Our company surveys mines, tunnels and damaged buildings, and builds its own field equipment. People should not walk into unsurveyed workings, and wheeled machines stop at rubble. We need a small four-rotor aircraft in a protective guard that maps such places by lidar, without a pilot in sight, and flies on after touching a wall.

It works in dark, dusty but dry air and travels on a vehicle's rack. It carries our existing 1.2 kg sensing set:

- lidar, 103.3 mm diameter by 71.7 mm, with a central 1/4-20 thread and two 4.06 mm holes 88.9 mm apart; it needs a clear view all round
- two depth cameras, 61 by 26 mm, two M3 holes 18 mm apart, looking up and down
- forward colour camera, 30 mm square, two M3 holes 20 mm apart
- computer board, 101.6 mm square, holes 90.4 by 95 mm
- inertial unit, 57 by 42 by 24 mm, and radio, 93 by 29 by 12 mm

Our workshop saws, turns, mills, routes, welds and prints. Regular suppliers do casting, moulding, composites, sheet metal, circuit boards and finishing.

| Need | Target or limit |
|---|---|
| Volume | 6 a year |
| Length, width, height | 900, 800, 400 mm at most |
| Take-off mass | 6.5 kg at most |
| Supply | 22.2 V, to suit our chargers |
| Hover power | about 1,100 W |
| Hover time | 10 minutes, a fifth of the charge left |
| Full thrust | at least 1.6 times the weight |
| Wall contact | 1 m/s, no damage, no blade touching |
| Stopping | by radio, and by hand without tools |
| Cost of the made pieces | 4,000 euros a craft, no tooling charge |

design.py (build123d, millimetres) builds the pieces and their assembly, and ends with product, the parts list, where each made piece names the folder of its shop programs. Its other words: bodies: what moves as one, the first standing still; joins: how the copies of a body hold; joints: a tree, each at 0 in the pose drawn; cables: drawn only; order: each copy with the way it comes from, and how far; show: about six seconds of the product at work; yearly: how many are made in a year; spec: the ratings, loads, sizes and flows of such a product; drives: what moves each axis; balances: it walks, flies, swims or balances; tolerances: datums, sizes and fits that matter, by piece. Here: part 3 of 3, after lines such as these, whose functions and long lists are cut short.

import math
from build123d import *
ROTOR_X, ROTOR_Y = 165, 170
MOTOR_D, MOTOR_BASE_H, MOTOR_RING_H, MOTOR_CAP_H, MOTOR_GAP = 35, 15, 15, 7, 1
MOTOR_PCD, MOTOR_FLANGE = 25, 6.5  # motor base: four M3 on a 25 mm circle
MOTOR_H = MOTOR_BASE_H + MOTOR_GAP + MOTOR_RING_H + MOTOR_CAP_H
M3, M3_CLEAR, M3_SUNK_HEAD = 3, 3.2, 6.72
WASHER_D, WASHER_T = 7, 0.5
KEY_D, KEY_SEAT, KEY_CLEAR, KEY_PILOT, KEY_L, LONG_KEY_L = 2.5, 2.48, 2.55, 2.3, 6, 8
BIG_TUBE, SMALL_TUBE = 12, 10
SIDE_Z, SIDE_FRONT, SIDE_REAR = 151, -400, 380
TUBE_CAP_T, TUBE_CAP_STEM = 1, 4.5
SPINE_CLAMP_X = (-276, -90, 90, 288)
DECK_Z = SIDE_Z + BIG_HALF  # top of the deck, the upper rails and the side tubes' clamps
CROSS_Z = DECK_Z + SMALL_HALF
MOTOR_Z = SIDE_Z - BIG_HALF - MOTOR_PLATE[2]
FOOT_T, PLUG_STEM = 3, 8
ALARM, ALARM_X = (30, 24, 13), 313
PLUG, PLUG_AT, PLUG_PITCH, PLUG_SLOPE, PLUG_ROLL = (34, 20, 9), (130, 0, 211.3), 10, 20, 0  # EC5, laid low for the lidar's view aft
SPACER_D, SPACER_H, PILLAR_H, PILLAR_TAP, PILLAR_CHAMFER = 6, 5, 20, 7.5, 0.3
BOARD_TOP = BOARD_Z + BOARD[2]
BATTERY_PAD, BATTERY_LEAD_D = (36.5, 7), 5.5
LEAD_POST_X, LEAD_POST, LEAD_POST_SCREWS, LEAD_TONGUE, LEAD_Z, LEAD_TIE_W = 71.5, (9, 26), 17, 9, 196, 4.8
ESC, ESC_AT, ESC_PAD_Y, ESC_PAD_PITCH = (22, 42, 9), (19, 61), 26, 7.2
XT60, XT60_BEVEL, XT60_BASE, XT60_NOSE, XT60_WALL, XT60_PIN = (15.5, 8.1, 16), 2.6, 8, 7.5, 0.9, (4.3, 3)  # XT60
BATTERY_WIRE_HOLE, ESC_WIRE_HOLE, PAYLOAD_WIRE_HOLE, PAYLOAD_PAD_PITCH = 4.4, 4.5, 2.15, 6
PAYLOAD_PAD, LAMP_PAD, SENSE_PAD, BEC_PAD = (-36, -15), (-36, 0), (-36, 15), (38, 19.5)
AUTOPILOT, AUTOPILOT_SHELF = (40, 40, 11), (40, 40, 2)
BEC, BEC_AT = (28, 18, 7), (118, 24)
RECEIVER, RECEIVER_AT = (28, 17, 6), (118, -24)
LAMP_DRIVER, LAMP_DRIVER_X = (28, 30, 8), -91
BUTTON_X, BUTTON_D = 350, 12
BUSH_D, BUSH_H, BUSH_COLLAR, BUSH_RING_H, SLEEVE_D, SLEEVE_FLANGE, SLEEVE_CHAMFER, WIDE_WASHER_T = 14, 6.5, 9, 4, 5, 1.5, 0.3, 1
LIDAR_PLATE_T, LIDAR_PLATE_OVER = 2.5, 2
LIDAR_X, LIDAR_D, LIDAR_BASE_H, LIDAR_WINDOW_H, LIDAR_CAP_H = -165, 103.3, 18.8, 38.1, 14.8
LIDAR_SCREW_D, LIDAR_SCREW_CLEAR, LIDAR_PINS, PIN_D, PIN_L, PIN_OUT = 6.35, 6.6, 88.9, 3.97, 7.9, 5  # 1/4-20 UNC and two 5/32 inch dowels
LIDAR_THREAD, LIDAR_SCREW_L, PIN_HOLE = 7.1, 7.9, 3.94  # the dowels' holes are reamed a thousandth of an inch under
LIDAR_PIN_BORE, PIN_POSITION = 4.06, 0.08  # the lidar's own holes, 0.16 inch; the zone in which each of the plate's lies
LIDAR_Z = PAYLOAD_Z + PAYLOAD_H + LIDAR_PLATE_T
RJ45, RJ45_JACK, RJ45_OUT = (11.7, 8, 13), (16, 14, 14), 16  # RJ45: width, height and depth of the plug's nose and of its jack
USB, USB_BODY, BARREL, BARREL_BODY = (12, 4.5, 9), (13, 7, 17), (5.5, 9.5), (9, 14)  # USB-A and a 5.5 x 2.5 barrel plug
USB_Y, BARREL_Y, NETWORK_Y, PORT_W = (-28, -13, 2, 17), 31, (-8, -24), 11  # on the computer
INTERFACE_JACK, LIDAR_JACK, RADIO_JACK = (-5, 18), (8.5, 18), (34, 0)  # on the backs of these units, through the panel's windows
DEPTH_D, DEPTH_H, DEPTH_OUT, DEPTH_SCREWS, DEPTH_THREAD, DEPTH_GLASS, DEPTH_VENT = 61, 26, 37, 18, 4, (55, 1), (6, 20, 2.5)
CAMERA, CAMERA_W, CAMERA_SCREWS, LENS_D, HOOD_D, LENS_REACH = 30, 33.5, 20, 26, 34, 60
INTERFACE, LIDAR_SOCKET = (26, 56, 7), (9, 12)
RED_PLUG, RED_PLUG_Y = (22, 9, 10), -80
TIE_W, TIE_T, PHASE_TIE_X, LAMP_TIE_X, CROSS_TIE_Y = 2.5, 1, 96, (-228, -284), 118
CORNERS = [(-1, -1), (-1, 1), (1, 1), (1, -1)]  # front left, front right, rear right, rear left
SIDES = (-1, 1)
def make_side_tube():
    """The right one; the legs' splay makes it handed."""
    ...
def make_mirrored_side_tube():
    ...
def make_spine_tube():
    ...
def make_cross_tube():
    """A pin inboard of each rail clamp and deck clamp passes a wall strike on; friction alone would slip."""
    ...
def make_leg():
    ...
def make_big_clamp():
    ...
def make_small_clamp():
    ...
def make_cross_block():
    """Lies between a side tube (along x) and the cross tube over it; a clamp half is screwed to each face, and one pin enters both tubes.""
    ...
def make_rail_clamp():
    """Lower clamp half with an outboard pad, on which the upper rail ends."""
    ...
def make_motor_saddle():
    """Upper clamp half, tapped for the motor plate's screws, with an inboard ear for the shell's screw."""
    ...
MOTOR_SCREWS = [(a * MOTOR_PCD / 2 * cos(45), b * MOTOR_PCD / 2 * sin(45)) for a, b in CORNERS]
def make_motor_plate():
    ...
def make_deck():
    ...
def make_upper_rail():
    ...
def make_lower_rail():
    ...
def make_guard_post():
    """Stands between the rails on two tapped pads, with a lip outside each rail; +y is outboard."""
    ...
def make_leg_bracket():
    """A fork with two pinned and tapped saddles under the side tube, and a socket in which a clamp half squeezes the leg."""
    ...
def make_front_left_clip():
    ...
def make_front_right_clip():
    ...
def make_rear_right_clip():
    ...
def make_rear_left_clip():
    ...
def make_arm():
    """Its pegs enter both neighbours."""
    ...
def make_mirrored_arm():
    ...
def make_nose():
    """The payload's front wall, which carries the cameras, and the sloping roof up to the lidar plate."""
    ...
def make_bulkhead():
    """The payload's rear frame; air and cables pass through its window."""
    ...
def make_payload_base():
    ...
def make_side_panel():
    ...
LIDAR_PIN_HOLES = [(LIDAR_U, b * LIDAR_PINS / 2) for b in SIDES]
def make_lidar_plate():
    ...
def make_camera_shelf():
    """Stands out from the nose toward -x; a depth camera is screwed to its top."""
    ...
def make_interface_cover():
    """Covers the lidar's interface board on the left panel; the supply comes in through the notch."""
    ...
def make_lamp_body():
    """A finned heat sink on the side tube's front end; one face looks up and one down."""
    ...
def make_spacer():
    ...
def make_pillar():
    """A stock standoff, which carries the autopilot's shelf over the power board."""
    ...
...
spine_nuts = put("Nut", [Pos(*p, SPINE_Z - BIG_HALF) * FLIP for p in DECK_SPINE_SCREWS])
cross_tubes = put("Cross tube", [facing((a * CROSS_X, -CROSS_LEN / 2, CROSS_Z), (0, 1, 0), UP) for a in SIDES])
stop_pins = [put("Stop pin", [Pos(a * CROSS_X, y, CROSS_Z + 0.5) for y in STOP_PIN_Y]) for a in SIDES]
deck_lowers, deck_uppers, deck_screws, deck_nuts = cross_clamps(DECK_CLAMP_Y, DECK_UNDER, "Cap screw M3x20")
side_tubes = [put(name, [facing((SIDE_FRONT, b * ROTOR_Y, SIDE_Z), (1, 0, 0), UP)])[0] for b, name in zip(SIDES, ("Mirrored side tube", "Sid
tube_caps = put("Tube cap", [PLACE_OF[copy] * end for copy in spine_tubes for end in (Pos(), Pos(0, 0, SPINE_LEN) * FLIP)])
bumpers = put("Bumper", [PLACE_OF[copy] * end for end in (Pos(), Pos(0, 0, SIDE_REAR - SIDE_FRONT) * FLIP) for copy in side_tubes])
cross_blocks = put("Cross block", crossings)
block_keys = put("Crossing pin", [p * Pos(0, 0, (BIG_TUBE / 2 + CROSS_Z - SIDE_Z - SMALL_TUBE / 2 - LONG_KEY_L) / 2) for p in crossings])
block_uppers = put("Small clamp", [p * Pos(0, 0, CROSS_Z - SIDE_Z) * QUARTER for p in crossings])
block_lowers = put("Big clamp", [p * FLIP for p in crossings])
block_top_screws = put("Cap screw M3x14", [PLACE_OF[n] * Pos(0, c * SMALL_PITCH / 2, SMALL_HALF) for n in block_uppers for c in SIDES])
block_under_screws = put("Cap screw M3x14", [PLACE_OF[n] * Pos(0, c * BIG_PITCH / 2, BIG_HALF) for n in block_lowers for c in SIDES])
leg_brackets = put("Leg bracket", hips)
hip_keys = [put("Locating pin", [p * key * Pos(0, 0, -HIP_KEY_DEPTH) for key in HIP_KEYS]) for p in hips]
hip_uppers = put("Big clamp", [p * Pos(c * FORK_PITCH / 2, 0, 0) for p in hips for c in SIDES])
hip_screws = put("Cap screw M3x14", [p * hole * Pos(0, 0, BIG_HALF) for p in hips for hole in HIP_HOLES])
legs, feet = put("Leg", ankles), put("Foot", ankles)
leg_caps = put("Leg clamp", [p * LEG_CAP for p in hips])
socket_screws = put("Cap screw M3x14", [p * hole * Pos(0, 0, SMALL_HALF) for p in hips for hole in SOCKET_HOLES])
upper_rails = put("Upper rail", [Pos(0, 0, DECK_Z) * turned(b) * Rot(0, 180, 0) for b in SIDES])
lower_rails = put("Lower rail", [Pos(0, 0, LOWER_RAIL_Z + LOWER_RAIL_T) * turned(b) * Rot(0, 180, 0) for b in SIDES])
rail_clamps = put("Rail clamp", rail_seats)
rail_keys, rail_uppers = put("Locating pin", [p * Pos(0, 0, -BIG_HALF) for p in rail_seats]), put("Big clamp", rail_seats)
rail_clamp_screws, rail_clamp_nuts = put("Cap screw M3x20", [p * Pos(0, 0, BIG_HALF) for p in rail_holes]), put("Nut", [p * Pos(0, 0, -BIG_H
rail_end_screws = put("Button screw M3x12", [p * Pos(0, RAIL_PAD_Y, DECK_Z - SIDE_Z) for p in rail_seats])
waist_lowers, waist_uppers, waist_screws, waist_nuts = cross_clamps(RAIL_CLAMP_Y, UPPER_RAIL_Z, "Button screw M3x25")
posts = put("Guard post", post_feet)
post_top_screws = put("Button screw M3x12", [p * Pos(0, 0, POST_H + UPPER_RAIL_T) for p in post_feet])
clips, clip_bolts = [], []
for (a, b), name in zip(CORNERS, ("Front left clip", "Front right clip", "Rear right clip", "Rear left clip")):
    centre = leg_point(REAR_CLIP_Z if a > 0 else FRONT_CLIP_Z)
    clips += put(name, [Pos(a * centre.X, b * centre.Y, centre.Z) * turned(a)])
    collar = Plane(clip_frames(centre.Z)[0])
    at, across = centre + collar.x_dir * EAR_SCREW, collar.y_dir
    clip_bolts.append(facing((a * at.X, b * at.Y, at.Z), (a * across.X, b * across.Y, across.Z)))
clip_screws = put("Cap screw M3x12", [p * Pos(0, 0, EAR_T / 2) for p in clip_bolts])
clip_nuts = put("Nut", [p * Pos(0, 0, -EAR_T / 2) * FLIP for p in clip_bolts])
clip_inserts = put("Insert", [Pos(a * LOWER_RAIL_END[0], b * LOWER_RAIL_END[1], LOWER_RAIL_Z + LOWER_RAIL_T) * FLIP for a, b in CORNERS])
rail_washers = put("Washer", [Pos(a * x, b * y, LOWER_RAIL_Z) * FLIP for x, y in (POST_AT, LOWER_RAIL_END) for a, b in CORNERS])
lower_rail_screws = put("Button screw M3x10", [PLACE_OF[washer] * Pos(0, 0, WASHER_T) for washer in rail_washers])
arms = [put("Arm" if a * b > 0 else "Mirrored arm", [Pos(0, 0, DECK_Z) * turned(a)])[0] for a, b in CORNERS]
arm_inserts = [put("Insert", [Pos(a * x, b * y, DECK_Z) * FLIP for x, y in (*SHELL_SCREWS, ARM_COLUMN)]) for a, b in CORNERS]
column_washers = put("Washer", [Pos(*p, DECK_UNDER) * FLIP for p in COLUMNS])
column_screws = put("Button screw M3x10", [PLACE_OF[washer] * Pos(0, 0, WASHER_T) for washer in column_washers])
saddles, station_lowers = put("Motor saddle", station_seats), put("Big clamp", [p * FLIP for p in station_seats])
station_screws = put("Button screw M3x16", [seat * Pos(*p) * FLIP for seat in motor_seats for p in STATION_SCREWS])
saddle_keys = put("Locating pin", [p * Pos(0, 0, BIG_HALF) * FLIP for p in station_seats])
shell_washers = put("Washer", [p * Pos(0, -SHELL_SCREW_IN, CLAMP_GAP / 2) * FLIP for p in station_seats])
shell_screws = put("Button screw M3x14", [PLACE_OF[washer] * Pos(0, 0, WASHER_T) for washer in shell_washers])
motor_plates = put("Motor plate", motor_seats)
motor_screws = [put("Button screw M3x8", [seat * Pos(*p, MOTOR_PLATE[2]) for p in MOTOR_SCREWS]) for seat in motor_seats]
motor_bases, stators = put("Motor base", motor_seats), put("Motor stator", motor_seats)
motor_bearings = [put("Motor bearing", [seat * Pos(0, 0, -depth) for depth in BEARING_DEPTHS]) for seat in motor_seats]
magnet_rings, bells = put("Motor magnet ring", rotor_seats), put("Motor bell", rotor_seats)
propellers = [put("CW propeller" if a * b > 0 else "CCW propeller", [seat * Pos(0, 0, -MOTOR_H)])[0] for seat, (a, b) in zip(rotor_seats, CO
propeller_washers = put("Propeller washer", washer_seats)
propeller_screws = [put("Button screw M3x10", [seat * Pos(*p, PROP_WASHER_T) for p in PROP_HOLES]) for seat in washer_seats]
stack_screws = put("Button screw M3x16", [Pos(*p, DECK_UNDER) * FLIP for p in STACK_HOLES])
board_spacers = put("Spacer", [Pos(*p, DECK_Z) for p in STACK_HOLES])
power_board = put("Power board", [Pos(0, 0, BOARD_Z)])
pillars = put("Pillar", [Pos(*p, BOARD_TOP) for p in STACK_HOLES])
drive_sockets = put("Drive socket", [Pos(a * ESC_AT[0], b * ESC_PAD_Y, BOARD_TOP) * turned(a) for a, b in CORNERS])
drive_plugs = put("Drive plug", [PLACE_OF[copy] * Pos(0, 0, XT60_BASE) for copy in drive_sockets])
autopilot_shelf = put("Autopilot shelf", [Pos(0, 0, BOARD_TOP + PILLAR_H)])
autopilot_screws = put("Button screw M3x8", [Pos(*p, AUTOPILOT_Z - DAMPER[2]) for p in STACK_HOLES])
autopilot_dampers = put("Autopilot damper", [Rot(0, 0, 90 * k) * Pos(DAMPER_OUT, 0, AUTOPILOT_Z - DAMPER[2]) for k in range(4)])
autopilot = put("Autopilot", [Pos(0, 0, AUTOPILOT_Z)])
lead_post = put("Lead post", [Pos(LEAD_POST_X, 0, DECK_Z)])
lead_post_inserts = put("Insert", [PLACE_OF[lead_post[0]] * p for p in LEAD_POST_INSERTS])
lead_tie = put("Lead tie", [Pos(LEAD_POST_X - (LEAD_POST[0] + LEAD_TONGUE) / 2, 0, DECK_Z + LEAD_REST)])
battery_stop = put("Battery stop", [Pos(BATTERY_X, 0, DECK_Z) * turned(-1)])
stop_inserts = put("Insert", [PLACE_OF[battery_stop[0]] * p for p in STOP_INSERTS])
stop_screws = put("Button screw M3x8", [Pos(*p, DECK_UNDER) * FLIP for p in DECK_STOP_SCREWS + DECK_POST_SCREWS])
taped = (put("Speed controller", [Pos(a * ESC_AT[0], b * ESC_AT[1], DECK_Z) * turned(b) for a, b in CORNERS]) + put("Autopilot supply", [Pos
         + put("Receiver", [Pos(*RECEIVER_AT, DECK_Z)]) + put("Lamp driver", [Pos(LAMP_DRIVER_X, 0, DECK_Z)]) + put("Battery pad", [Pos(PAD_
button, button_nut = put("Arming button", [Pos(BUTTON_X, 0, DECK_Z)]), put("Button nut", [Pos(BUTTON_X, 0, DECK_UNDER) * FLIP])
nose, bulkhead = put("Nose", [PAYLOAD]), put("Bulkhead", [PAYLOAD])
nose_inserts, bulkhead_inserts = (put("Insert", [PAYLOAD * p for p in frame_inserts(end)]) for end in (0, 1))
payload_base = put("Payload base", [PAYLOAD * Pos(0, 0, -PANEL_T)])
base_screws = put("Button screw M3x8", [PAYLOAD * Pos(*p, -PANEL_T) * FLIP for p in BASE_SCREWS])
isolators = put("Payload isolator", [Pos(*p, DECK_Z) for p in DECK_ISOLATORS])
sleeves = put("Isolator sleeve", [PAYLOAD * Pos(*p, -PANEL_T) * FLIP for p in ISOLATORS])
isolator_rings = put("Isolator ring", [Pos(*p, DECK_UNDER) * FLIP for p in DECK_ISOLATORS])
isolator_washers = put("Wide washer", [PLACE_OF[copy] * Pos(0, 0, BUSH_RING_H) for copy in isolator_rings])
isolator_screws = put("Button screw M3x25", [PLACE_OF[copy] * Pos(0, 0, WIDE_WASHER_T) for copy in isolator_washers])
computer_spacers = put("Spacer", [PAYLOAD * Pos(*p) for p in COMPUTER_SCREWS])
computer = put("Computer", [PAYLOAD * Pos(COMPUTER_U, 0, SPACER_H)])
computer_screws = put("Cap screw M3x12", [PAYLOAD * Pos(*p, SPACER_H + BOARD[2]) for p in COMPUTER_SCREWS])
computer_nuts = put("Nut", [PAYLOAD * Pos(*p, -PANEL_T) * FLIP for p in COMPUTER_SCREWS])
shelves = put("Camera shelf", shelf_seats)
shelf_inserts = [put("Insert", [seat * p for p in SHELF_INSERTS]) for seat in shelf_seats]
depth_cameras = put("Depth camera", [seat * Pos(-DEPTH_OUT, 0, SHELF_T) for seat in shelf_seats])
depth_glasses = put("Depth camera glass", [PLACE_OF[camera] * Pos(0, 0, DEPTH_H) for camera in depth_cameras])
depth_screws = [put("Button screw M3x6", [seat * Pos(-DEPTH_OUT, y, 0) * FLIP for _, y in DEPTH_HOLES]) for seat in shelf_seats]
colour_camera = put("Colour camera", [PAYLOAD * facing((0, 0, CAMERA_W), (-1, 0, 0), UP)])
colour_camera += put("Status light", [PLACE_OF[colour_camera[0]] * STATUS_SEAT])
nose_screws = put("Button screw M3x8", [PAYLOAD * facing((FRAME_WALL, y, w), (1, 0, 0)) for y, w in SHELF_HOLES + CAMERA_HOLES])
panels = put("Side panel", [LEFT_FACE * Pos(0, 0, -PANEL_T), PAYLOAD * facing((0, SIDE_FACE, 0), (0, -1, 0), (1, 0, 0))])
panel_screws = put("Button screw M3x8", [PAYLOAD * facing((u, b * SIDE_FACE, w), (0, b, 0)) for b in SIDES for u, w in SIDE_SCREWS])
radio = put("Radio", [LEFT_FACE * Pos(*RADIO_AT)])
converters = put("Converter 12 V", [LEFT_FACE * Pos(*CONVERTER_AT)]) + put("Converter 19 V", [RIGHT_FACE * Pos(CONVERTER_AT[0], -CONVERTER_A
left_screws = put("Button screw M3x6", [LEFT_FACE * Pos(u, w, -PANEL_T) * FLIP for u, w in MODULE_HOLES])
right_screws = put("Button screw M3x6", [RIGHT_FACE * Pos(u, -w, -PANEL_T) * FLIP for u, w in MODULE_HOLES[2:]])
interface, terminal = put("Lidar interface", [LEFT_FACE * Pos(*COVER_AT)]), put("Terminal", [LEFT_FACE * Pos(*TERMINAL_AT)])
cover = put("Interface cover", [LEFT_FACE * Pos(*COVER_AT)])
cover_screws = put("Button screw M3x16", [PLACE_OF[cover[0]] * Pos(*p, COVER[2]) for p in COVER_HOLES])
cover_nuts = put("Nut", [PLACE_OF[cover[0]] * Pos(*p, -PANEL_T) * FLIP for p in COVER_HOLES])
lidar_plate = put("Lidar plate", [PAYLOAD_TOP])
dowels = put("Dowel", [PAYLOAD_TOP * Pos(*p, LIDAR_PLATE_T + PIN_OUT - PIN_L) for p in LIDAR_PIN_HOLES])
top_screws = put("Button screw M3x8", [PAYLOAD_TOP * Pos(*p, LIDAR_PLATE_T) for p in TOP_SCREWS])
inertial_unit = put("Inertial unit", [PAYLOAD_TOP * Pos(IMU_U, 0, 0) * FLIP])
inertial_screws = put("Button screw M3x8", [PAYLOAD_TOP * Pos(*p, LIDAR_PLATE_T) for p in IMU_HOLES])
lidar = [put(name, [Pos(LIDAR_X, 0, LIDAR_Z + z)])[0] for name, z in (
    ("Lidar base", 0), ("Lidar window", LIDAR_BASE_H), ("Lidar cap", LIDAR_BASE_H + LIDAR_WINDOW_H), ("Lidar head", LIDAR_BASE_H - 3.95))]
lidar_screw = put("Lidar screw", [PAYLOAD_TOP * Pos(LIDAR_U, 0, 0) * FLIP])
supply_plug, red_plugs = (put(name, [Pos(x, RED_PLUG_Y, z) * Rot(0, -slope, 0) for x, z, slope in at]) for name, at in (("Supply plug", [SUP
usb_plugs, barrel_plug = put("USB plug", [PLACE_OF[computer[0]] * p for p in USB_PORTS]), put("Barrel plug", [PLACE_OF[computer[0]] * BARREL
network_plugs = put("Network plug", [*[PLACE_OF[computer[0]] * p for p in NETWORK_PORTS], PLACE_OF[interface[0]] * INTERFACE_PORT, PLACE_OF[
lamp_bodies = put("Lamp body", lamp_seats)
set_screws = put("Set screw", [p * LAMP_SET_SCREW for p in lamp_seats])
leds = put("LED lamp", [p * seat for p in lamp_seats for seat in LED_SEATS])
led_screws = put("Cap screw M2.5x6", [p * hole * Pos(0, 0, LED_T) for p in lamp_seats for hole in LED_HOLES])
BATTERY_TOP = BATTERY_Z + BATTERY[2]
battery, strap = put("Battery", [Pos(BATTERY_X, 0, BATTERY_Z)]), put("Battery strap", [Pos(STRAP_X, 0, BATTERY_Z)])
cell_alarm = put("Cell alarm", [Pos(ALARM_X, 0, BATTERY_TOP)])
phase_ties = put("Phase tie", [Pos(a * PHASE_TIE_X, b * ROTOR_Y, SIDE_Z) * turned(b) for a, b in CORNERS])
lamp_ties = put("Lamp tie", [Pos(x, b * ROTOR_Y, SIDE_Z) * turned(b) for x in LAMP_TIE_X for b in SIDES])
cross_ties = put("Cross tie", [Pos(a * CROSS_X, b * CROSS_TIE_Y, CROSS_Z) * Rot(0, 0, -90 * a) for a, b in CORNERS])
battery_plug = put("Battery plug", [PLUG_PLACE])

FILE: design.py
# ======== Cables
SUPPLY, ALONG_Y = ("red", "black"), (0, 1, 0)


def lead(d, colour, *corners):
    """A cable along straight runs, bent to 3.3 diameters at each corner."""
    corners = [Vector(c) for c in corners]
    ways = [(b - a).normalized() for a, b in zip(corners, corners[1:])]
    points = [(corners[0], ways[0])]
    for corner, before, after in zip(corners[1:-1], ways, ways[1:]):
        reach = 3.3 * d * math.tan(math.radians(before.get_angle(after)) / 2)
        points += [(corner - before * reach, before), (corner + after * reach, after)]
    points.append((corners[-1], ways[-1]))
    points = [p for k, p in enumerate(points) if k == 0 or (p[0] - points[k - 1][0]).length > 0.2]
    return {"d": d, "finish": f"{colour} plastic", "through": [["frame", [round(v, 2) for v in at], [round(v, 4) for v in way]] for at, way in points]}


def cores(d, colours, across, *corners):
    """Wires side by side along one way."""
    shifts = [Vector(across) * d * (k - (len(colours) - 1) / 2) for k in range(len(colours))]
    return [lead(d, colour, *[Vector(c) + shift for c in corners]) for colour, shift in zip(colours, shifts)]


def on(copy, *point):
    return (PLACE_OF[copy] * Pos(*point)).position


def battery_cables():
    cables = []
    for c, colour in ((-1, "#e0452c"), (1, "black")):
        barrel = [on(battery_plug[0], x, c * PLUG_PITCH / 2, 0) for x in (PLUG[0], PLUG[0] / 2, -PLUG[0] / 2, -PLUG[0])]
        y = c * BATTERY_PAD[1]
        cables.append(lead(BATTERY_LEAD_D, colour, (190, y, BATTERY_TOP), (180, y, 229.5), barrel[0], barrel[1]))
        cables.append(lead(BATTERY_LEAD_D, colour, barrel[2], barrel[3], (88, y, LEAD_Z), (BATTERY_PAD[0], y, LEAD_Z), (BATTERY_PAD[0], y, BOARD_TOP)))
    low = BATTERY_TOP + 1.8
    return cables + [lead(3, "white", (192, 16, BATTERY_TOP), (197, 14, 233), (223, 0, low), (259, 0, low), (277, 0, low + 5), (ALARM_X - 26, 0, low + 5))]


def drive_cables(a, b):
    x, top, mid = ESC_AT[0], DECK_Z + ESC[2], DECK_Z + ESC[2] / 2
    runs = [(3, colour, [(x + c * ESC_PAD_PITCH / 2, y, z) for y, z in ((ESC_PAD_Y, BOARD_TOP + XT60_BASE + XT60[2]), (ESC_PAD_Y, 203), (47, 203), (47, top))]) for c, colour in ((1, "red"), (-1, "black"))]
    for s, colour in ((-0.8, "white"), (0.8, "black")):
        runs.append((1.1, colour, [(x + s, 42, top), (x + s, 42, 176), (6 + s, 36, 184), (6 + s, 34, 202), (6 + s, AUTOPILOT[1] / 2, 202)]))
    for k, colour in ((-1, "black"), (0, "red"), (1, "black")):
        s = 2.6 * k
        runs.append((2.4, colour, [(x - s, ESC_AT[1] + ESC[1] / 2, mid), (x - s, 90 + s / 2, mid), (51 - s, 104 + s / 2, CROSS_Z), (51 - s, 124, CROSS_Z), (51 - s, 141 + s / 2, 153), (84 - s / 3, 160 + s, SIDE_Z),
                                   (106, 160 + s, SIDE_Z), (120, 160 + s, 137), (135, ROTOR_Y + s, 131), (ROTOR_X - MOTOR_D / 2, ROTOR_Y + s, 131)]))
    return [lead(d, colour, *[(a * p[0], b * p[1], p[2]) for p in points]) for d, colour, points in runs]


def lamp_cables(b):
    """Out to the upper LED, across to the lower one, and back."""
    way = [(-81, LAMP_DRIVER[1] / 2, 163), (-81, 95, 163), (-78, 146, 156), (-87, 161.4, 153.6), (-110, 161.4, 153.6), (-131, 147, 155.5), (-195, 147, 155.5), (-216, 162.7, SIDE_Z), (-300, 162.7, SIDE_Z), (-316, 153, 156), (-362, 153, 156)]
    runs = [(colour, [(x, y, z + c * 0.65) for x, y, z in way] + [(x, y, SIDE_Z + c * 23) for x, y in ((-384, 148), (-394, 152), (-394, 161))]) for c, colour in ((1, "red"), (-1, "black"))]
    runs.append(("black", [(-398.5, 161, 164), (-398.5, 154, 164), (-398.5, 154, 138), (-398.5, 161, 138)]))
    return [lead(1.3, colour, *[(x, b * y, z) for x, y, z in points]) for colour, points in runs]


def deck_cables():
    port = AUTOPILOT[0] / 2
    return [
        *cores(1.8, SUPPLY, ALONG_Y, (*LAMP_PAD, BOARD_TOP), (*LAMP_PAD, 178), (-86, 0, 178), (-86, 0, DECK_Z + LAMP_DRIVER[2])),
        *cores(1.2, ("black", "white", "yellow"), ALONG_Y, (*SENSE_PAD, BOARD_TOP), (*SENSE_PAD, 188), (-32, 0, 202), (-port, 0, 202)),
        *cores(1.3, SUPPLY, ALONG_Y, (*BEC_PAD, BOARD_TOP), (*BEC_PAD, 177), (82, BEC_AT[1], 177), (96, BEC_AT[1], 163.5), (BEC_AT[0] - BEC[0] / 2, BEC_AT[1], 163.5)),
        *cores(1.3, SUPPLY, ALONG_Y, (112, BEC_AT[1], DECK_Z + BEC[2]), (112, BEC_AT[1], 178), (85, 15, 178), (48, 15, 178), (34, 14, 198), (28, 8, 202), (port, 8, 202)),
        *cores(1.2, (*SUPPLY, "white"), ALONG_Y, (112, RECEIVER_AT[1], DECK_Z + RECEIVER[2]), (112, RECEIVER_AT[1], 178), (85, -15, 178), (48, -15, 178), (34, -14, 198), (28, -8, 202), (port, -8, 202)),
        *cores(1.2, SUPPLY, ALONG_Y, (BUTTON_X, 0, DECK_Z - 12), (BUTTON_X, 0, 141), (330, 0, 141), (314, 0, 153.5), (137, 0, 153.5), (137, 0, 177), (46, 0, 177), (30, 0, 202), (port, 0, 202)),
        *cores(1.1, ("white", "black"), ALONG_Y, (-port, -4.5, 201), (-42, -4.5, 201), (-60, -4.5, 188), (-96, -4.5, 183), (-96, -4.5, DECK_Z + LAMP_DRIVER[2])),
        lead(3, "grey", (-148, -34, 191.6), (-148, -34, 213), (-141, -70, 216), (-124, -74, 242), (-97, -70, 238), (-98, 8, 206), (-45, 8, 203), (-port, 8, 203))]


def payload_cables():
    upright, rear_plug, front_plug = supply_plug + red_plugs
    end = RED_PLUG[0] / 2
    cables = []
    for c, colour in ((-1, "red"), (1, "black")):
        s = 1.6 * c
        cables.append(lead(3, colour, (PAYLOAD_PAD[0], PAYLOAD_PAD[1] + c * PAYLOAD_PAD_PITCH / 2, BOARD_TOP), (PAYLOAD_PAD[0], -11 + s, 197), (-80, -10 + s, 200), (-87, -30 + s, 246), (-100, -76 + s, 270), on(upright, end + 16, s, 0), on(upright, end, s, 0)))
        cables.append(lead(3, colour, on(upright, -end, s, 0), on(upright, -end - 21, s, 0), (-164, -67 + s, 196)))
    cables += [
        *cores(2, SUPPLY, UP, (-164, -67, 206), (-139, -67, 206), (-139, 67, 206), (-164, 67, 206)),
        lead(3, "black", (-214, 67, 206), (-240, 67, 206), (-240, 44, 206), (-271, BARREL_Y, 206), on(barrel_plug[0], 0, 0, BARREL_BODY[1] + 11.2), on(barrel_plug[0], 0, 0, BARREL_BODY[1])),
        *cores(1.8, SUPPLY, (0, 1, 1), (-164, -66, 216), (-153, -66, 216), on(rear_plug, end + 8, 0, 0), on(rear_plug, end, 0, 0)),
        *cores(1.8, SUPPLY, ALONG_Y, on(rear_plug, -end, 0, 0), on(front_plug, end, 0, 0)),
        *cores(1.3, ("white", "black"), (0, 1, 1), (-214, -69, 219), (-232, -69, 221), (-235, -61, 230), (-243.5, -61, 230)),
        *cores(1.5, ("white", "black"), ALONG_Y, (-249, -61, 239.5), (-249, -61, 252), (-234, -61, 246), (-220.5, -61, 246))]
    for k, colour in ((-1, "red"), (0, "white"), (1, "red")):
        cables.append(lead(2, colour, on(front_plug, -end, 0, 2.3 * k), on(front_plug, -end - 9, 0, 2.3 * k), (-244 - 5 * k, -76, 219 + 7 * k), (-268 - 4 * k, -72, 188 + 3 * k), (-276 - 2.3 * k, -60, 164 - 2.3 * k), (-253, -60, 164 - 2.3 * k)))
    usb = [[on(copy, 0, 0, USB_BODY[2] + out) for out in (14, 0)] for copy in usb_plugs]
    net = [[on(copy, 0, 0, RJ45_OUT + out) for out in (17, 0)] for copy in network_plugs]
    lidar_socket = [on(interface[0], *LIDAR_JACK, -LIDAR_SOCKET[1] - out) for out in (18, 0)]
    return cables + [
        lead(5, "black", (LIDAR_X + LIDAR_D / 2 + 12, 0, LIDAR_Z + 8), (-73, 0, LIDAR_Z + 8), (-66, 0, 221), (-231.5, 0, 221), *lidar_socket),
        lead(4, "grey", *net[2][::-1], (-111, NETWORK_Y[0], 215), *net[0]),
        lead(4, "grey", *net[3][::-1], (-104, NETWORK_Y[1], 243), (-104, NETWORK_Y[1], 185), net[1][1]),
        lead(3, "black", (-236.5, USB_Y[2], 248), (-277, USB_Y[2], 243), *usb[2]),
        lead(3.5, "grey", (-313.4, -21.6, 243), (-304, -67, 243), (-280, -80, 239), (-270, -78, 210), (-277, USB_Y[0], 210), *usb[0]),
        lead(3.5, "grey", (-321, -CAMERA / 2, 202), (-326, -54, 203), (-308, -68, 226), (-279, -68, 233), (-279, USB_Y[1], 229), *usb[1]),
        lead(3.5, "grey", (-324.6, 28.7, 170), (-311, 68, 172), (-277, 74, 212), (-277, USB_Y[3], 212), *usb[3])]


if __name__ == "__main__":
    def copies(name, piece):
        return [place * piece for place in PLACES[name]]

    assembly = Compound(children=[
        *copies("Deck", make_deck()),  # Deck
        *copies("Spine tube", make_spine_tube()),  # Spine tube
        *copies("Cross tube", make_cross_tube()),  # Cross tube
        *copies("Side tube", make_side_tube()),  # Side tube
        *copies("Mirrored side tube", make_mirrored_side_tube()),  # Mirrored side tube
        *copies("Big clamp", make_big_clamp()),  # Big clamp
        *copies("Small clamp", make_small_clamp()),  # Small clamp
        *copies("Leg clamp", make_small_clamp()),  # Leg clamp
        *copies("Cross block", make_cross_block()),  # Cross block
        *copies("Rail clamp", make_rail_clamp()),  # Rail clamp
        *copies("Upper rail", make_upper_rail()),  # Upper rail
        *copies("Lower rail", make_lower_rail()),  # Lower rail
        *copies("Guard post", make_guard_post()),  # Guard post
        *copies("Leg bracket", make_leg_bracket()),  # Leg bracket
        *copies("Leg", make_leg()),  # Leg
        *copies("Foot", tube_plug(SMALL_TUBE, FOOT_T)),  # Foot
        *copies("Tube cap", tube_plug(BIG_TUBE, TUBE_CAP_T, TUBE_CAP_STEM)),  # Tube cap
        *copies("Bumper", make_bumper()),  # Bumper
        *copies("Front left clip", make_front_left_clip()),  # Front left clip
        *copies("Front right clip", make_front_right_clip()),  # Front right clip
        *copies("Rear right clip", make_rear_right_clip()),  # Rear right clip
        *copies("Rear left clip", make_rear_left_clip()),  # Rear left clip
        *copies("Arm", make_arm()),  # Arm
        *copies("Mirrored arm", make_mirrored_arm()),  # Mirrored arm
        *copies("Motor saddle", make_motor_saddle()),  # Motor saddle
        *copies("Motor plate", make_motor_plate()),  # Motor plate
        *copies("Motor base", make_motor_base()),  # Motor base
        *copies("Motor stator", make_motor_stator()),  # Motor stator
        *copies("Motor bearing", make_motor_bearing()),  # Motor bearing
        *copies("Motor magnet ring", make_motor_magnet_ring()),  # Motor magnet ring
        *copies("Motor bell", make_motor_bell()),  # Motor bell
        *copies("CW propeller", make_cw_propeller()),  # CW propeller
        *copies("CCW propeller", make_ccw_propeller()),  # CCW propeller
        *copies("Propeller washer", make_propeller_washer()),  # Propeller washer
        *copies("Spacer", make_spacer()),  # Spacer
        *copies("Power board", make_power_board()),  # Power board
        *copies("Pillar", make_pillar()),  # Pillar
        *copies("Drive socket", make_drive_socket()),  # Drive socket
        *copies("Drive plug", make_drive_plug()),  # Drive plug
        *copies("Lead post", make_lead_post()),  # Lead post
        *copies("Lead tie", make_lead_tie()),  # Lead tie
        *copies("Autopilot shelf", make_autopilot_shelf()),  # Autopilot shelf
        *copies("Autopilot damper", make_autopilot_damper()),  # Autopilot damper
        *copies("Autopilot", make_autopilot()),  # Autopilot
        *copies("Speed controller", make_speed_controller()),  # Speed controller
        *copies("Autopilot supply", make_autopilot_supply()),  # Autopilot supply
        *copies("Receiver", make_receiver()),  # Receiver
        *copies("Lamp driver", make_lamp_driver()),  # Lamp driver
        *copies("Arming button", make_arming_button()),  # Arming button
        *copies("Button nut", make_button_nut()),  # Button nut
        *copies("Nose", make_nose()),  # Nose
        *copies("Bulkhead", make_bulkhead()),  # Bulkhead
        *copies("Payload base", make_payload_base()),  # Payload base
        *copies("Side panel", make_side_panel()),  # Side panel

        *copies("Payload isolator", make_payload_isolator()),  # Payload isolator
        *copies("Isolator ring", ring(BUSH_D, SLEEVE_D, BUSH_RING_H)),  # Isolator ring
        *copies("Isolator sleeve", make_isolator_sleeve()),  # Isolator sleeve
        *copies("Computer", make_computer()),  # Computer
        *copies("Camera shelf", make_camera_shelf()),  # Camera shelf
        *copies("Depth camera", make_depth_camera()),  # Depth camera
        *copies("Colour camera", make_colour_camera()),  # Colour camera
        *copies("Radio", make_radio()),  # Radio
        *copies("Converter 12 V", make_converter()),  # Converter 12 V
        *copies("Converter 19 V", make_converter()),  # Converter 19 V
        *copies("Lidar interface", make_lidar_interface()),  # Lidar interface
        *copies("Interface cover", make_interface_cover()),  # Interface cover
        *copies("Terminal", make_terminal()),  # Terminal
        *copies("Red plug", make_red_plug()),  # Red plug
        *copies("Supply plug", make_supply_plug()),  # Supply plug
        *copies("Network plug", make_network_plug()),  # Network plug
        *copies("USB plug", make_usb_plug()),  # USB plug
        *copies("Barrel plug", make_barrel_plug()),  # Barrel plug
        *copies("Lidar plate", make_lidar_plate()),  # Lidar plate
        *copies("Inertial unit", make_inertial_unit()),  # Inertial unit
        *copies("Lidar base", make_lidar_base()),  # Lidar base
        *copies("Lidar window", make_lidar_window()),  # Lidar window
        *copies("Lidar cap", make_lidar_cap()),  # Lidar cap
        *copies("Lidar head", make_lidar_head()),  # Lidar head
        *copies("Lamp body", make_lamp_body()),  # Lamp body
        *copies("LED lamp", make_led()),  # LED lamp
        *copies("Battery pad", make_battery_pad()),  # Battery pad
        *copies("Battery stop", make_battery_stop()),  # Battery stop
        *copies("Battery", make_battery()),  # Battery
        *copies("Battery strap", make_strap()),  # Battery strap
        *copies("Cell alarm", make_cell_alarm()),  # Cell alarm
        *copies("Battery plug", make_battery_plug()),  # Battery plug
        *copies("Depth camera glass", make_depth_camera_glass()),  # Depth camera glass
        *copies("Status light", make_status_light()),  # Status light
        *copies("Phase tie", tie(BIG_TUBE, 10.8, 6.6)),  # Phase tie
        *copies("Lamp tie", tie(BIG_TUBE, 7.3, 2.7)),  # Lamp tie
        *copies("Cross tie", tie(SMALL_TUBE, 11.6, 2.7)),  # Cross tie
        *copies("Button screw M3x6", button_screw(6)),  # Button screw M3x6
        *copies("Button screw M3x8", button_screw(8)),  # Button screw M3x8
        *copies("Button screw M3x10", button_screw(10)),  # Button screw M3x10
        *copies("Button screw M3x12", button_screw(12)),  # Button screw M3x12
        *copies("Button screw M3x14", button_screw(14)),  # Button screw M3x14
        *copies("Button screw M3x16", button_screw(16)),  # Button screw M3x16
        *copies("Button screw M3x25", button_screw(25)),  # Button screw M3x25
        *copies("Sunk screw M3x25", sunk_screw(25)),  # Sunk screw M3x25
        *copies("Cap screw M3x12", cap_screw(12)),  # Cap screw M3x12
        *copies("Cap screw M3x14", cap_screw(14)),  # Cap screw M3x14
        *copies("Cap screw M3x20", cap_screw(20)),  # Cap screw M3x20
        *copies("Cap screw M2.5x6", screw(2.5, 6, 4.5, 2.5, 2, button=False)),  # Cap screw M2.5x6
        *copies("Lidar screw", screw(LIDAR_SCREW_D, LIDAR_SCREW_L, 11, 3.3, 3.9, button=True)),  # Lidar screw
        *copies("Set screw", make_set_screw()),  # Set screw
        *copies("Nut", make_nut()),  # Nut
        *copies("Insert", make_insert()),  # Insert
        *copies("Washer", ring(WASHER_D, M3_CLEAR, WASHER_T)),  # Washer
        *copies("Wide washer", ring(BUSH_D, M3_CLEAR, WIDE_WASHER_T)),  # Wide washer
        *copies("Stop pin", make_stop_pin()),  # Stop pin
        *copies("Dowel", dowel(PIN_D, PIN_L)),  # Dowel
        *copies("Locating pin", dowel(KEY_D, KEY_L)),  # Locating pin
        *copies("Crossing pin", dowel(KEY_D, LONG_KEY_L)),  # Crossing pin
    ])


# ======== The product
def made(name, material, finish):
    return {name: {"folder": name.lower().replace(" ", "_"), "material": material, "finish": finish}}


def bought(name, what, finish, grams, **more):
    return {name: {"bought": what, "finish": finish, "grams": grams, **more}}


def thread(d, pitch, start, end, male=False):
    return {"male": male, "d": d, "pitch": pitch, "from": list(start), "to": list(end)}


def tapped(points, z0, z1):
    return [thread(M3, 0.5, (*p, z0), (*p, z1)) for p in points]


def pairs(first, second, how):
    return [[a, b, how] for a, b in zip(first, second, strict=True)]


def each(copies, host, how):
    return [[copy, host, how] for copy in copies]


def flat(lists):
    return [item for some in lists for item in some]


def group(name, *parts):
    return {"group": name, "steps": flat(parts)}


def first(copy):
    return [{"put": [copy]}]


def fitted(hosts, inners, way=UP):
    """Each host gets its pins or inserts on the bench, and becomes a group."""
    return [group(f"fitted {host}", first(host), steps(inner if isinstance(inner, list) else [inner], 20, way)) for host, inner in zip(hosts, inners, strict=True)]


def built(hosts):
    return [f"@fitted {host}" for host in hosts]


HARD_ALLOY, LAMINATE, ALLOY, NYLON = "aluminium 7075-T6", "phenolic laminate", "aluminium 6061-T6", "PA12"
CARBON, DARK, RED, BLACK, SILVER = "#1d1d20 plastic", "#1d1d20 anodised", "#a3202a anodised", "black plastic", "aluminium"
MOTOR, LIDAR = "brushless outrunner motor 35 x 38, 12N14P, 600 KV, 22.2 V 40 A", "16-channel lidar 103 x 72 with its brushless scan motor, 12 V 8 W"
DEPTH_CAMERA, COLOUR_CAMERA = "depth camera 61 x 26, USB 5 V 3.5 W", "colour camera with fisheye lens, USB 5 V 2 W"
ROTORS = ["front left rotor", "front right rotor", "rear right rotor", "rear left rotor"]

pieces = {
    **made("Deck", LAMINATE, CARBON), **made("Payload base", LAMINATE, CARBON), **made("Side panel", LAMINATE, CARBON), **made("Motor plate", LAMINATE, CARBON), **made("Autopilot shelf", LAMINATE, CARBON),
    **made("Spine tube", HARD_ALLOY, DARK), **made("Cross tube", HARD_ALLOY, DARK), **made("Side tube", HARD_ALLOY, DARK), **made("Mirrored side tube", HARD_ALLOY, DARK), **made("Leg", HARD_ALLOY, DARK),
    **made("Cross block", ALLOY, RED), **made("Rail clamp", HARD_ALLOY, RED), **made("Motor saddle", HARD_ALLOY, "#3a3033 anodised"),
    **made("Upper rail", HARD_ALLOY, "#a8977f anodised"), **made("Lower rail", HARD_ALLOY, "#c9b896 anodised"),
    **made("Guard post", HARD_ALLOY, "#2c282c anodised"), **made("Leg bracket", HARD_ALLOY, DARK),
    **made("Front left clip", NYLON, "white plastic"), **made("Front right clip", NYLON, "white plastic"),
    **made("Rear right clip", NYLON, "#a3403a plastic"), **made("Rear left clip", NYLON, "#a3403a plastic"),
    **made("Arm", NYLON, "#454245 plastic"), **made("Mirrored arm", NYLON, "#454245 plastic"),
    **made("Nose", NYLON, BLACK), **made("Bulkhead", NYLON, BLACK), **made("Camera shelf", NYLON, BLACK), **made("Interface cover", NYLON, "#23262e plastic"),
    **made("Lidar plate", ALLOY, "#3a3a3c anodised"), **made("Lamp body", ALLOY, SILVER), **made("Propeller washer", ALLOY, SILVER), **made("Isolator sleeve", ALLOY, SILVER),
    **made("Battery stop", NYLON, BLACK), **made("Lead post", NYLON, BLACK), **made("Power board", "FR4", "black plastic"),
    **bought("Big clamp", "aluminium multirotor tube clamp half for 12 mm tube, holes 18 apart", "#3a3033 anodised", 2.6, material=ALLOY),
    **bought("Small clamp", "aluminium multirotor tube clamp half for 10 mm tube, holes 16 apart, red", RED, 2.1, material=ALLOY),
    **bought("Leg clamp", "aluminium multirotor tube clamp half for 10 mm tube, holes 16 apart, black", DARK, 2.1, material=ALLOY),
    **bought("Spacer", "plastic spacer 6 x 3.2 x 5", BLACK, 0.14, material="acetal (POM)"),
    **bought("Pillar", "aluminium standoff M3 x 20, tapped at both ends", SILVER, 1.2, material=ALLOY, threads=tapped([(0, 0)], 0, PILLAR_TAP) + tapped([(0, 0)], PILLAR_H, PILLAR_H - PILLAR_TAP)),
    **bought("Motor base", MOTOR, SILVER, 22, threads=tapped(MOTOR_SCREWS, 0, -MOTOR_FLANGE)),
    **bought("Motor stator", MOTOR, "copper", 52), **bought("Motor bearing", MOTOR, "steel", 2),
    **bought("Motor magnet ring", MOTOR, "black paint", 31),
    **bought("Motor bell", MOTOR, SILVER, 17, threads=tapped(PROP_HOLES, -MOTOR_H, RING_BOTTOM - 2.5)),
    **bought("CW propeller", "carbon propeller 12 x 4.5, clockwise", "#4a4a4c plastic", 16), **bought("CCW propeller", "carbon propeller 12 x 4.5, anticlockwise", "#4a4a4c plastic", 16),
    **bought("Lidar base", LIDAR, SILVER, 190, threads=[thread(LIDAR_SCREW_D, 1.27, (0, 0, 0), (0, 0, LIDAR_THREAD))]),
    **bought("Lidar window", LIDAR, "#0a6a92 plastic", 40), **bought("Lidar cap", LIDAR, SILVER, 80), **bought("Lidar head", LIDAR, BLACK, 280),
    **bought("Lidar interface", "lidar interface board with fuse, 12 V", "green plastic", 15),
    **bought("Depth camera", DEPTH_CAMERA, "#d9dadc paint", 90, threads=tapped(DEPTH_HOLES, 0, DEPTH_THREAD)), **bought("Depth camera glass", DEPTH_CAMERA, BLACK, 5),
    **bought("Colour camera", COLOUR_CAMERA, BLACK, 70, threads=tapped(CAMERA_BACK_HOLES, 0, UNIT_THREAD + 1)), **bought("Status light", COLOUR_CAMERA, "#4cff5a plastic", 0.1),
    **bought("Inertial unit", "inertial measurement unit 57 x 42 x 24, USB 5 V 0.6 W", "orange paint", 55, threads=tapped(IMU_TOP_HOLES, 0, UNIT_THREAD + 1)),
    **bought("Computer", "NUC computer board with two Ethernet ports, blower and drive, 19 V 36 W", "#26332c plastic", 210),
    **bought("Radio", "mesh radio module with two aerials, 12 V 6 W", "#33363a paint", 90, threads=tapped(UNIT_HOLES, 0, UNIT_THREAD)),
    **bought("Converter 12 V", "DC converter module 22.2 V to 12 V 5 A", "#333d33 plastic", 36, threads=tapped(UNIT_HOLES, 0, UNIT_THREAD)),
    **bought("Converter 19 V", "DC converter module 22.2 V to 19 V 5 A", "#333d33 plastic", 36, threads=tapped(UNIT_HOLES, 0, UNIT_THREAD)),
    **bought("Terminal", "two-pole terminal block 10 A", "#5fa57a plastic", 2), **bought("Red plug", "two-pole keyed plug pair 15 A", "#d0282c plastic", 3),
    **bought("Supply plug", "T plug pair 40 A", "#d0282c plastic", 4),
    **bought("Drive socket", "XT60 board socket 60 A", "yellow plastic", 3.5), **bought("Drive plug", "XT60 lead plug 60 A", "yellow plastic", 3.5),
    **bought("Network plug", "RJ45 plug with boot", "grey plastic", 1.5), **bought("USB plug", "USB-A plug", "grey plastic", 3), **bought("Barrel plug", "barrel plug 5.5 x 2.5, 5 A", BLACK, 3),
    **bought("Autopilot", "autopilot board 40 x 40 with inertial sensors, 5 V 2 W", BLACK, 18),
    **bought("Speed controller", "brushless speed controller 6S 50 A with a settable current limit and bullet sockets for the motor", "#5a1c1c plastic", 24),
    **bought("Autopilot supply", "DC converter module 22.2 V to 5 V 3 A", "#7a2a22 plastic", 8), **bought("Receiver", "radio control receiver 5 V", BLACK, 5),
    **bought("Lamp driver", "two-channel constant-current LED driver 22.2 V 0.7 A with dimming input", BLACK, 12),
    **bought("LED lamp", "white LED module with lens 9 V 6 W", "#fff6dc plastic", 3),
    **bought("Arming button", "arming push button M12 with nut, 5 V", "red plastic", 4, threads=[thread(BUTTON_D, 0.75, (0, 0, 0), (0, 0, -12), male=True)]),
    **bought("Button nut", "panel nut M12x0.75", "steel", 1.5, threads=[thread(BUTTON_D, 0.75, (0, 0, 0), (0, 0, 2.5))]),
    **bought("Battery", "lithium polymer battery 6S 22.2 V 11 Ah 25C with balance lead", "#111114 plastic", 1400),
    **bought("Battery pad", "self-adhesive hook-and-loop pad 100 x 80", "black fabric", 8, material="fabric"),
    **bought("Battery strap", "hook-and-loop battery strap with buckle 20 x 400", "black fabric", 9, material="fabric"),
    **bought("Cell alarm", "low-cell-voltage alarm for the balance lead", "#e6d6cc plastic", 9), **bought("Battery plug", "EC5 plug pair 120 A, 160 A for 10 s", "#3350b8 plastic", 14),
    **bought("Autopilot damper", "self-adhesive soft damping foam pad 8 x 8 x 10", "#3c3c3c foam", 0.1, material="foam"),
    **bought("Payload isolator", "soft silicone vibration bush 14 mm with collar", "black rubber", 1.1, material="silicone"),
    **bought("Isolator ring", "soft silicone vibration washer 14 x 5 x 4.5", "black rubber", 0.6, material="silicone"),
    **bought("Wide washer", "penny washer 3.2 x 14 x 1", "steel", 1.1), **bought("Lead tie", "nylon cable tie 120 x 4.8", BLACK, 0.8, flexible=True),
    **{name: {"bought": "nylon cable tie 100 x 2.5", "finish": BLACK, "grams": 0.3, "flexible": True} for name in ("Phase tie", "Lamp tie", "Cross tie")},
    **bought("Foot", "rubber tube plug 10 mm", "black rubber", 0.8, material="rubber"), **bought("Tube cap", "ribbed plastic tube plug 12 mm", BLACK, 0.4),
    **bought("Bumper", "rubber tube plug 12 mm with a buffer head 14 x 16", "black rubber", 3.2, material="rubber"), **bought("Stop pin", "spring pin ISO 8752 2 x 14", "steel", 0.2),
    **bought("Lidar screw", "button head screw 1/4-20 x 5/16", "steel", 4, threads=[thread(LIDAR_SCREW_D, 1.27, (0, 0, 0), (0, 0, -LIDAR_SCREW_L), male=True)]),
    **{name: {"bought": "ISO7380 " + name.split()[-1]} for name in PLACES if name.startswith("Button screw")},
    **{name: {"bought": "ISO4762 " + name.split()[-1]} for name in PLACES if name.startswith("Cap screw")},
    "Sunk screw M3x25": {"bought": "ISO10642 M3x25"}, "Set screw": {"bought": "ISO4026 M4x5"}, "Nut": {"bought": "ISO4032 M3"}, "Washer": {"bought": "ISO7089 M3"}, "Insert": {"bought": "INSERT M3x6"},
    **bought("Dowel", "dowel pin ASME B18.8.2 5/32 x 5/16 inch", "steel", 0.8),
    "Locating pin": {"bought": "ISO2338 2.5x6"}, "Crossing pin": {"bought": "ISO2338 2.5x8"},
}

LEFT_RIGHT = [0, 1, 1, 0]  # the side of each corner
joins = [
    *pairs(spine_lowers, spine_tubes * len(SPINE_CLAMP_X), "clamp"),
    *flat(pairs(halves, [cross_tubes[a > 0] for a, _ in CORNERS], "clamp") for halves in (deck_uppers, block_uppers, waist_uppers)),
    *flat(pairs(halves, [side_tubes[k] for k in LEFT_RIGHT], "clamp") for halves in (block_lowers, rail_uppers)),
    *flat(pairs(halves, [side_tubes[k] for k in LEFT_RIGHT for _ in SIDES], "clamp") for halves in (hip_uppers, station_lowers)),
    *pairs(leg_caps, legs, "clamp"), *pairs(clips, legs, "clamp"),
    *pairs(feet, legs, "press"), *pairs(bumpers, side_tubes * 2, "press"), *pairs(tube_caps, [copy for copy in spine_tubes for _ in SIDES], "press"),
    *flat(each(pins, host, "press") for pins, host in zip([*stop_pins, dowels], cross_tubes + lidar_plate)), [colour_camera[1], colour_camera[0], "press"],
    *pairs(block_keys + rail_keys + saddle_keys, cross_blocks + rail_clamps + saddles, "press"), *flat(each(pins, host, "press") for pins, host in zip(hip_keys, leg_brackets)),
    *pairs(arms, arms[1:] + arms[:1], "glue"), *each(drive_sockets, power_board[0], "solder"),
    *pairs(clip_inserts, clips, "press"),
    *flat(each(inserts, host, "press") for inserts, host in zip([*arm_inserts, *shelf_inserts, stop_inserts, nose_inserts, bulkhead_inserts, lead_post_inserts], arms + shelves + battery_stop + nose + bulkhead + lead_post)),
    *each(taped, deck[0], "glue"), *each(interface + terminal, panels[0], "glue"), [cell_alarm[0], battery[0], "glue"],
    *each(autopilot_dampers, autopilot_shelf[0], "glue"), *each(autopilot_dampers, autopilot[0], "glue"), [lead_tie[0], lead_post[0], "tie"],
    *pairs(phase_ties, [side_tubes[k] for k in LEFT_RIGHT], "tie"), *pairs(lamp_ties, side_tubes * len(LAMP_TIE_X), "tie"), *pairs(cross_ties, [cross_tubes[a > 0] for a, _ in CORNERS], "tie"),
    [strap[0], battery[0], "tie"], [strap[0], deck[0], "tie"],
]

order = [
    *first(deck[0]),
    step(spine_uppers, DOWN, 30), step(spine_tubes, DOWN, 30), step(spine_lowers, DOWN, 30), *steps(spine_screws, 40), *steps(spine_nuts, 20),
    *[group(f"cross tube {k + 1}", first(cross_tubes[k]), steps(stop_pins[k], 20)) for k in range(2)],
    step(deck_lowers, UP, 30), step(["@cross tube 1", "@cross tube 2"], UP, 30), step(deck_uppers, UP, 30), *steps(deck_screws, 50), *steps(deck_nuts, 20),
    *fitted(cross_blocks, block_keys), step(built(cross_blocks), DOWN, 40), step(block_uppers, UP, 30), *steps(block_top_screws, 30),
    step(side_tubes, DOWN, 40), step(block_lowers, DOWN, 30), *steps(block_under_screws, 30), *steps(tube_caps, 20, DOWN),
    *fitted(rail_clamps, rail_keys, DOWN), step(built(rail_clamps), DOWN, 30), step(rail_uppers, UP, 30), *steps(rail_clamp_screws, 40), *steps(rail_clamp_nuts, 20),
    *steps(upper_rails, 160, (0, 1, 0)), *steps(rail_end_screws, 30),
    *flat([step([lower], (0, b, 0), 40)] for lower, (_, b) in zip(waist_lowers, CORNERS)), step(waist_uppers, UP, 30), *steps(waist_screws, 50), *steps(waist_nuts, 20),
    *flat([group(f"clip {k + 1}", first(clips[k]), steps([clip_inserts[k]], 20)),
           group(f"leg {k + 1}", first(leg_brackets[k]), steps(hip_keys[k], 20), steps([legs[k]], 40, DOWN), steps([feet[k]], 20, DOWN), steps([leg_caps[k]], 20), steps(socket_screws[2 * k:2 * k + 2], 30),
                 [{**steps([legs[k]], 110, DOWN)[0], "put": [f"@clip {k + 1}"]}], steps([clip_screws[k]], 25), steps([clip_nuts[k]], 20)),
           {**steps([leg_brackets[k]], 40, DOWN)[0], "put": [f"@leg {k + 1}"]}] for k in range(4)),
    *steps(hip_uppers, 30), *steps(hip_screws, 40),
    *steps(posts, 30, (0, 1, 0)), *steps(post_top_screws, 30), step(lower_rails, DOWN, 100), *steps(rail_washers, 30), *steps(lower_rail_screws, 30),
    # The power board comes with its sockets and its battery and payload leads soldered in on the bench; nothing is soldered on the craft
    group("power board", first(power_board[0]), steps(drive_sockets, 20)),
    step(board_spacers, UP, 30), step(["@power board"], UP, 30), *steps(stack_screws, 40), step(pillars, UP, 30),
    step(autopilot_shelf, UP, 20), *steps(autopilot_screws, 20), step(autopilot_dampers, UP, 20), step(autopilot, UP, 20),
    *fitted(battery_stop + lead_post, [stop_inserts, lead_post_inserts]), step(built(battery_stop + lead_post), UP, 60), *steps(stop_screws, 40), {"put": lead_tie, "in_place": "tied"},
    step(taped, UP, 60), step(drive_plugs, UP, 40), step(button, UP, 60), step(button_nut, DOWN, 30),
    *fitted(saddles, saddle_keys, DOWN), step(built(saddles), UP, 30), step(station_lowers, DOWN, 30),
    *flat([group(f"drive {k + 1}", first(motor_plates[k]), [step([motor_bases[k], stators[k], *motor_bearings[k], magnet_rings[k], bells[k]], DOWN, 30)], steps(motor_screws[k], 20)),
           step([f"@drive {k + 1}"], DOWN, 150)] for k in range(4)),
    *steps(station_screws, 70),
    *[group(f"arm {k + 1}", first(arms[k]), steps(arm_inserts[k], 20)) for k in range(4)],
    group("front shell", first("@arm 1"), [step(["@arm 2"], (0, 1, 0), 30)]), group("rear shell", first("@arm 3"), [step(["@arm 4"], (0, -1, 0), 30)]),
    group("shell", first("@front shell"), [step(["@rear shell"], (1, 0, 0), 30)]),
    step(["@shell"], UP, 100), *steps(column_washers + shell_washers, 70), *steps(column_screws + shell_screws, 70),
    *[group(f"depth camera {k + 1}", first(shelves[k]), steps(shelf_inserts[k], 20), steps([depth_cameras[k], depth_glasses[k]], 20), steps(depth_screws[k], 20)) for k in range(2)],
    group("nose", first(nose[0]), steps(nose_inserts, 20), [step(["@depth camera 1", "@depth camera 2"], (-1, 0, 0), 30), step(colour_camera, (-1, 0, 0), 80)], steps(nose_screws, 70)),
    group("bulkhead", first(bulkhead[0]), steps(bulkhead_inserts, 20)),
    group("left panel", first(panels[0]), steps(radio + converters[:1] + interface + terminal, 30), steps(left_screws, 20), steps(cover, 30), steps(cover_screws, 30), steps(cover_nuts, 20)),
    group("right panel", first(panels[1]), steps(converters[1:], 30), steps(right_screws, 20)),
    group("lidar", first(lidar_plate[0]), steps(dowels, 20), [step(inertial_unit, DOWN, 20)], steps(inertial_screws, 20), [step(lidar, UP, 20)], steps(lidar_screw, 40)),
    group("payload", first(payload_base[0]), [step(computer_spacers, UP, 20), step(computer, UP, 20)], steps(computer_screws, 40), steps(computer_nuts, 20),
          steps(usb_plugs + barrel_plug + network_plugs[:2], 30), [step(["@nose", "@bulkhead"], UP, 60)], steps(base_screws, 30),
          [step(["@left panel"], (0, -1, 0), 30), step(["@right panel"], (0, 1, 0), 30)], steps(panel_screws, 40), steps(network_plugs[2:], 20),
          [step(["@lidar"], UP, 50)], steps(top_screws, 90)),
    step(isolators, UP, 30), step(sleeves, UP, 30), step(["@payload"], UP, 120), *steps(isolator_rings, 30), *steps(isolator_washers, 30), *steps(isolator_screws, 40),
    step(supply_plug + red_plugs, UP, 130),
    *flat([group(f"lamp {k + 1}", first(lamp_bodies[k]), steps(leds[2 * k:2 * k + 2], 20), steps(led_screws[4 * k:4 * k + 4], 20)), step([f"@lamp {k + 1}"], (-1, 0, 0), 40)] for k in range(2)),
    *steps(set_screws, 12), *steps(bumpers, 20, DOWN), {"put": phase_ties + lamp_ties + cross_ties, "in_place": "tied"},
    step(battery, UP, 100), {"put": strap, "in_place": "threaded"}, step(cell_alarm, UP, 120), step(battery_plug, UP, 100),
    step(propellers, DOWN, 110), step(propeller_washers, DOWN, 110), *steps(flat(propeller_screws), 110),
]

# Rails, all from the 22.2 V 11 Ah pack (50 A in hover, 145 A at the drives' peak, for seconds), through the EC5 plug (the main cut-off) and the power board's shunt.
# The drives' path has no fuse, which would drop the craft: each speed controller limits its own current to 35 A, and the autopilot cuts the pack's to 70 A within ten seconds.
#   22.2 V, 4 x 35 A  power board -> XT60 plugs -> 14 AWG pairs -> four 50 A speed controllers -> three 16 AWG phase wires -> each motor (no brake or encoder: back-EMF)
#   22.2 V, 7 A fuse  power board -> T plug -> 12 V 5 A converter (lidar by the red plugs and its interface board, radio) and 19 V 5 A converter (computer and its blower)
#   22.2 V, 3 A fuse  power board -> lamp driver, 2 x 0.7 A -> a twin lead along each side tube -> two LEDs in series
#   22.2 V, 1 A fuse  power board -> 5 V 3 A converter -> autopilot -> receiver, arming button
#   5 V USB           computer -> two depth cameras, colour camera, inertial unit
# Signals: autopilot -> a pulse lead to each speed controller, which stops without it; the receiver's kill channel and the arming button cut these pulses;
#   autopilot -> lamp driver (the lamps need the rotors' wind, so they are dimmed while it is disarmed); power board -> autopilot (current and voltage);
#   computer <-> autopilot (serial); lidar and radio <-> computer (an Ethernet port each); balance lead -> cell alarm.
# A flight pack has no cut-off chip, which would stop the rotors in the air: the autopilot lands at 21 V, and the cell alarm sounds for a single low cell.
cables = [*battery_cables(), *flat(drive_cables(a, b) for a, b in CORNERS), *flat(lamp_cables(b) for b in SIDES), *deck_cables(), *payload_cables()]

product = {
    "name": "Collision-tolerant lidar quadrotor",
    "yearly": 6,
    "pieces": pieces,
    "bodies": {"frame": deck, **{name: [bells[k], magnet_rings[k], propellers[k], propeller_washers[k], *propeller_screws[k]] for k, name in enumerate(ROTORS)}, "lidar head": lidar[3:]},
    "joins": joins,
    "joints": [*[{"name": name, "type": "hinge", "on": "frame", "moves": name, "at": [a * ROTOR_X, b * ROTOR_Y, MOTOR_Z - MOTOR_H / 2], "axis": [0, 0, -a * b]} for name, (a, b) in zip(ROTORS, CORNERS)],
               {"name": "lidar scan", "type": "hinge", "on": "frame", "moves": "lidar head", "at": [LIDAR_X, 0, LIDAR_Z + LIDAR_BASE_H], "axis": [0, 0, -1]}],
    # 600 KV gives 0.016 N m an ampere. With a thrust coefficient of 0.09, and 8% lost to the frame over the blades, hover takes 7,600 rpm and 0.27 N m;
    # at 21 V a motor still reaches 10,600 rpm (0.52 N m, 33 A) and its propeller gives 30 N, which leaves 1.9 times the weight in all
    "drives": [*[{"joint": name, "by": [stators[k], magnet_rings[k]], "rated": 0.35, "peak": 0.55, "speed": 10600 * 6, "brake": False} for k, name in enumerate(ROTORS)],
               {"joint": "lidar scan", "by": [lidar[0], lidar[3]], "rated": 0.01, "peak": 0.03, "speed": 1200 * 6, "brake": False}],
    "balances": True,
    "cables": cables,
    "order": order,
    "tolerances": {"Lidar plate": {"features": [{"at": [*p, LIDAR_PLATE_T / 2], "size": "H7", "position": PIN_POSITION} for p in LIDAR_PIN_HOLES]}},
    "show": [{"move": {"lidar scan": 720}, "seconds": 1},
             {"light": True, "seconds": 0.5},
             {"move": {**{name: 540 for name in ROTORS}, "lidar scan": 1800}, "seconds": 1.5},
             {"move": {**{name: 4140 for name in ROTORS}, "lidar scan": 3960}, "seconds": 3, "steady": True}],
    "spec": {"size": [812, 698, 334], "grams": 5700, "volts": 22.2, "watts": 1100, "run_hours": 0.17,
             "loads": [{"on": base, "newtons": 30, "way": list(UP), "at": [a * ROTOR_X, b * ROTOR_Y, MOTOR_Z]} for base, (a, b) in zip(motor_bases, CORNERS)]},
}
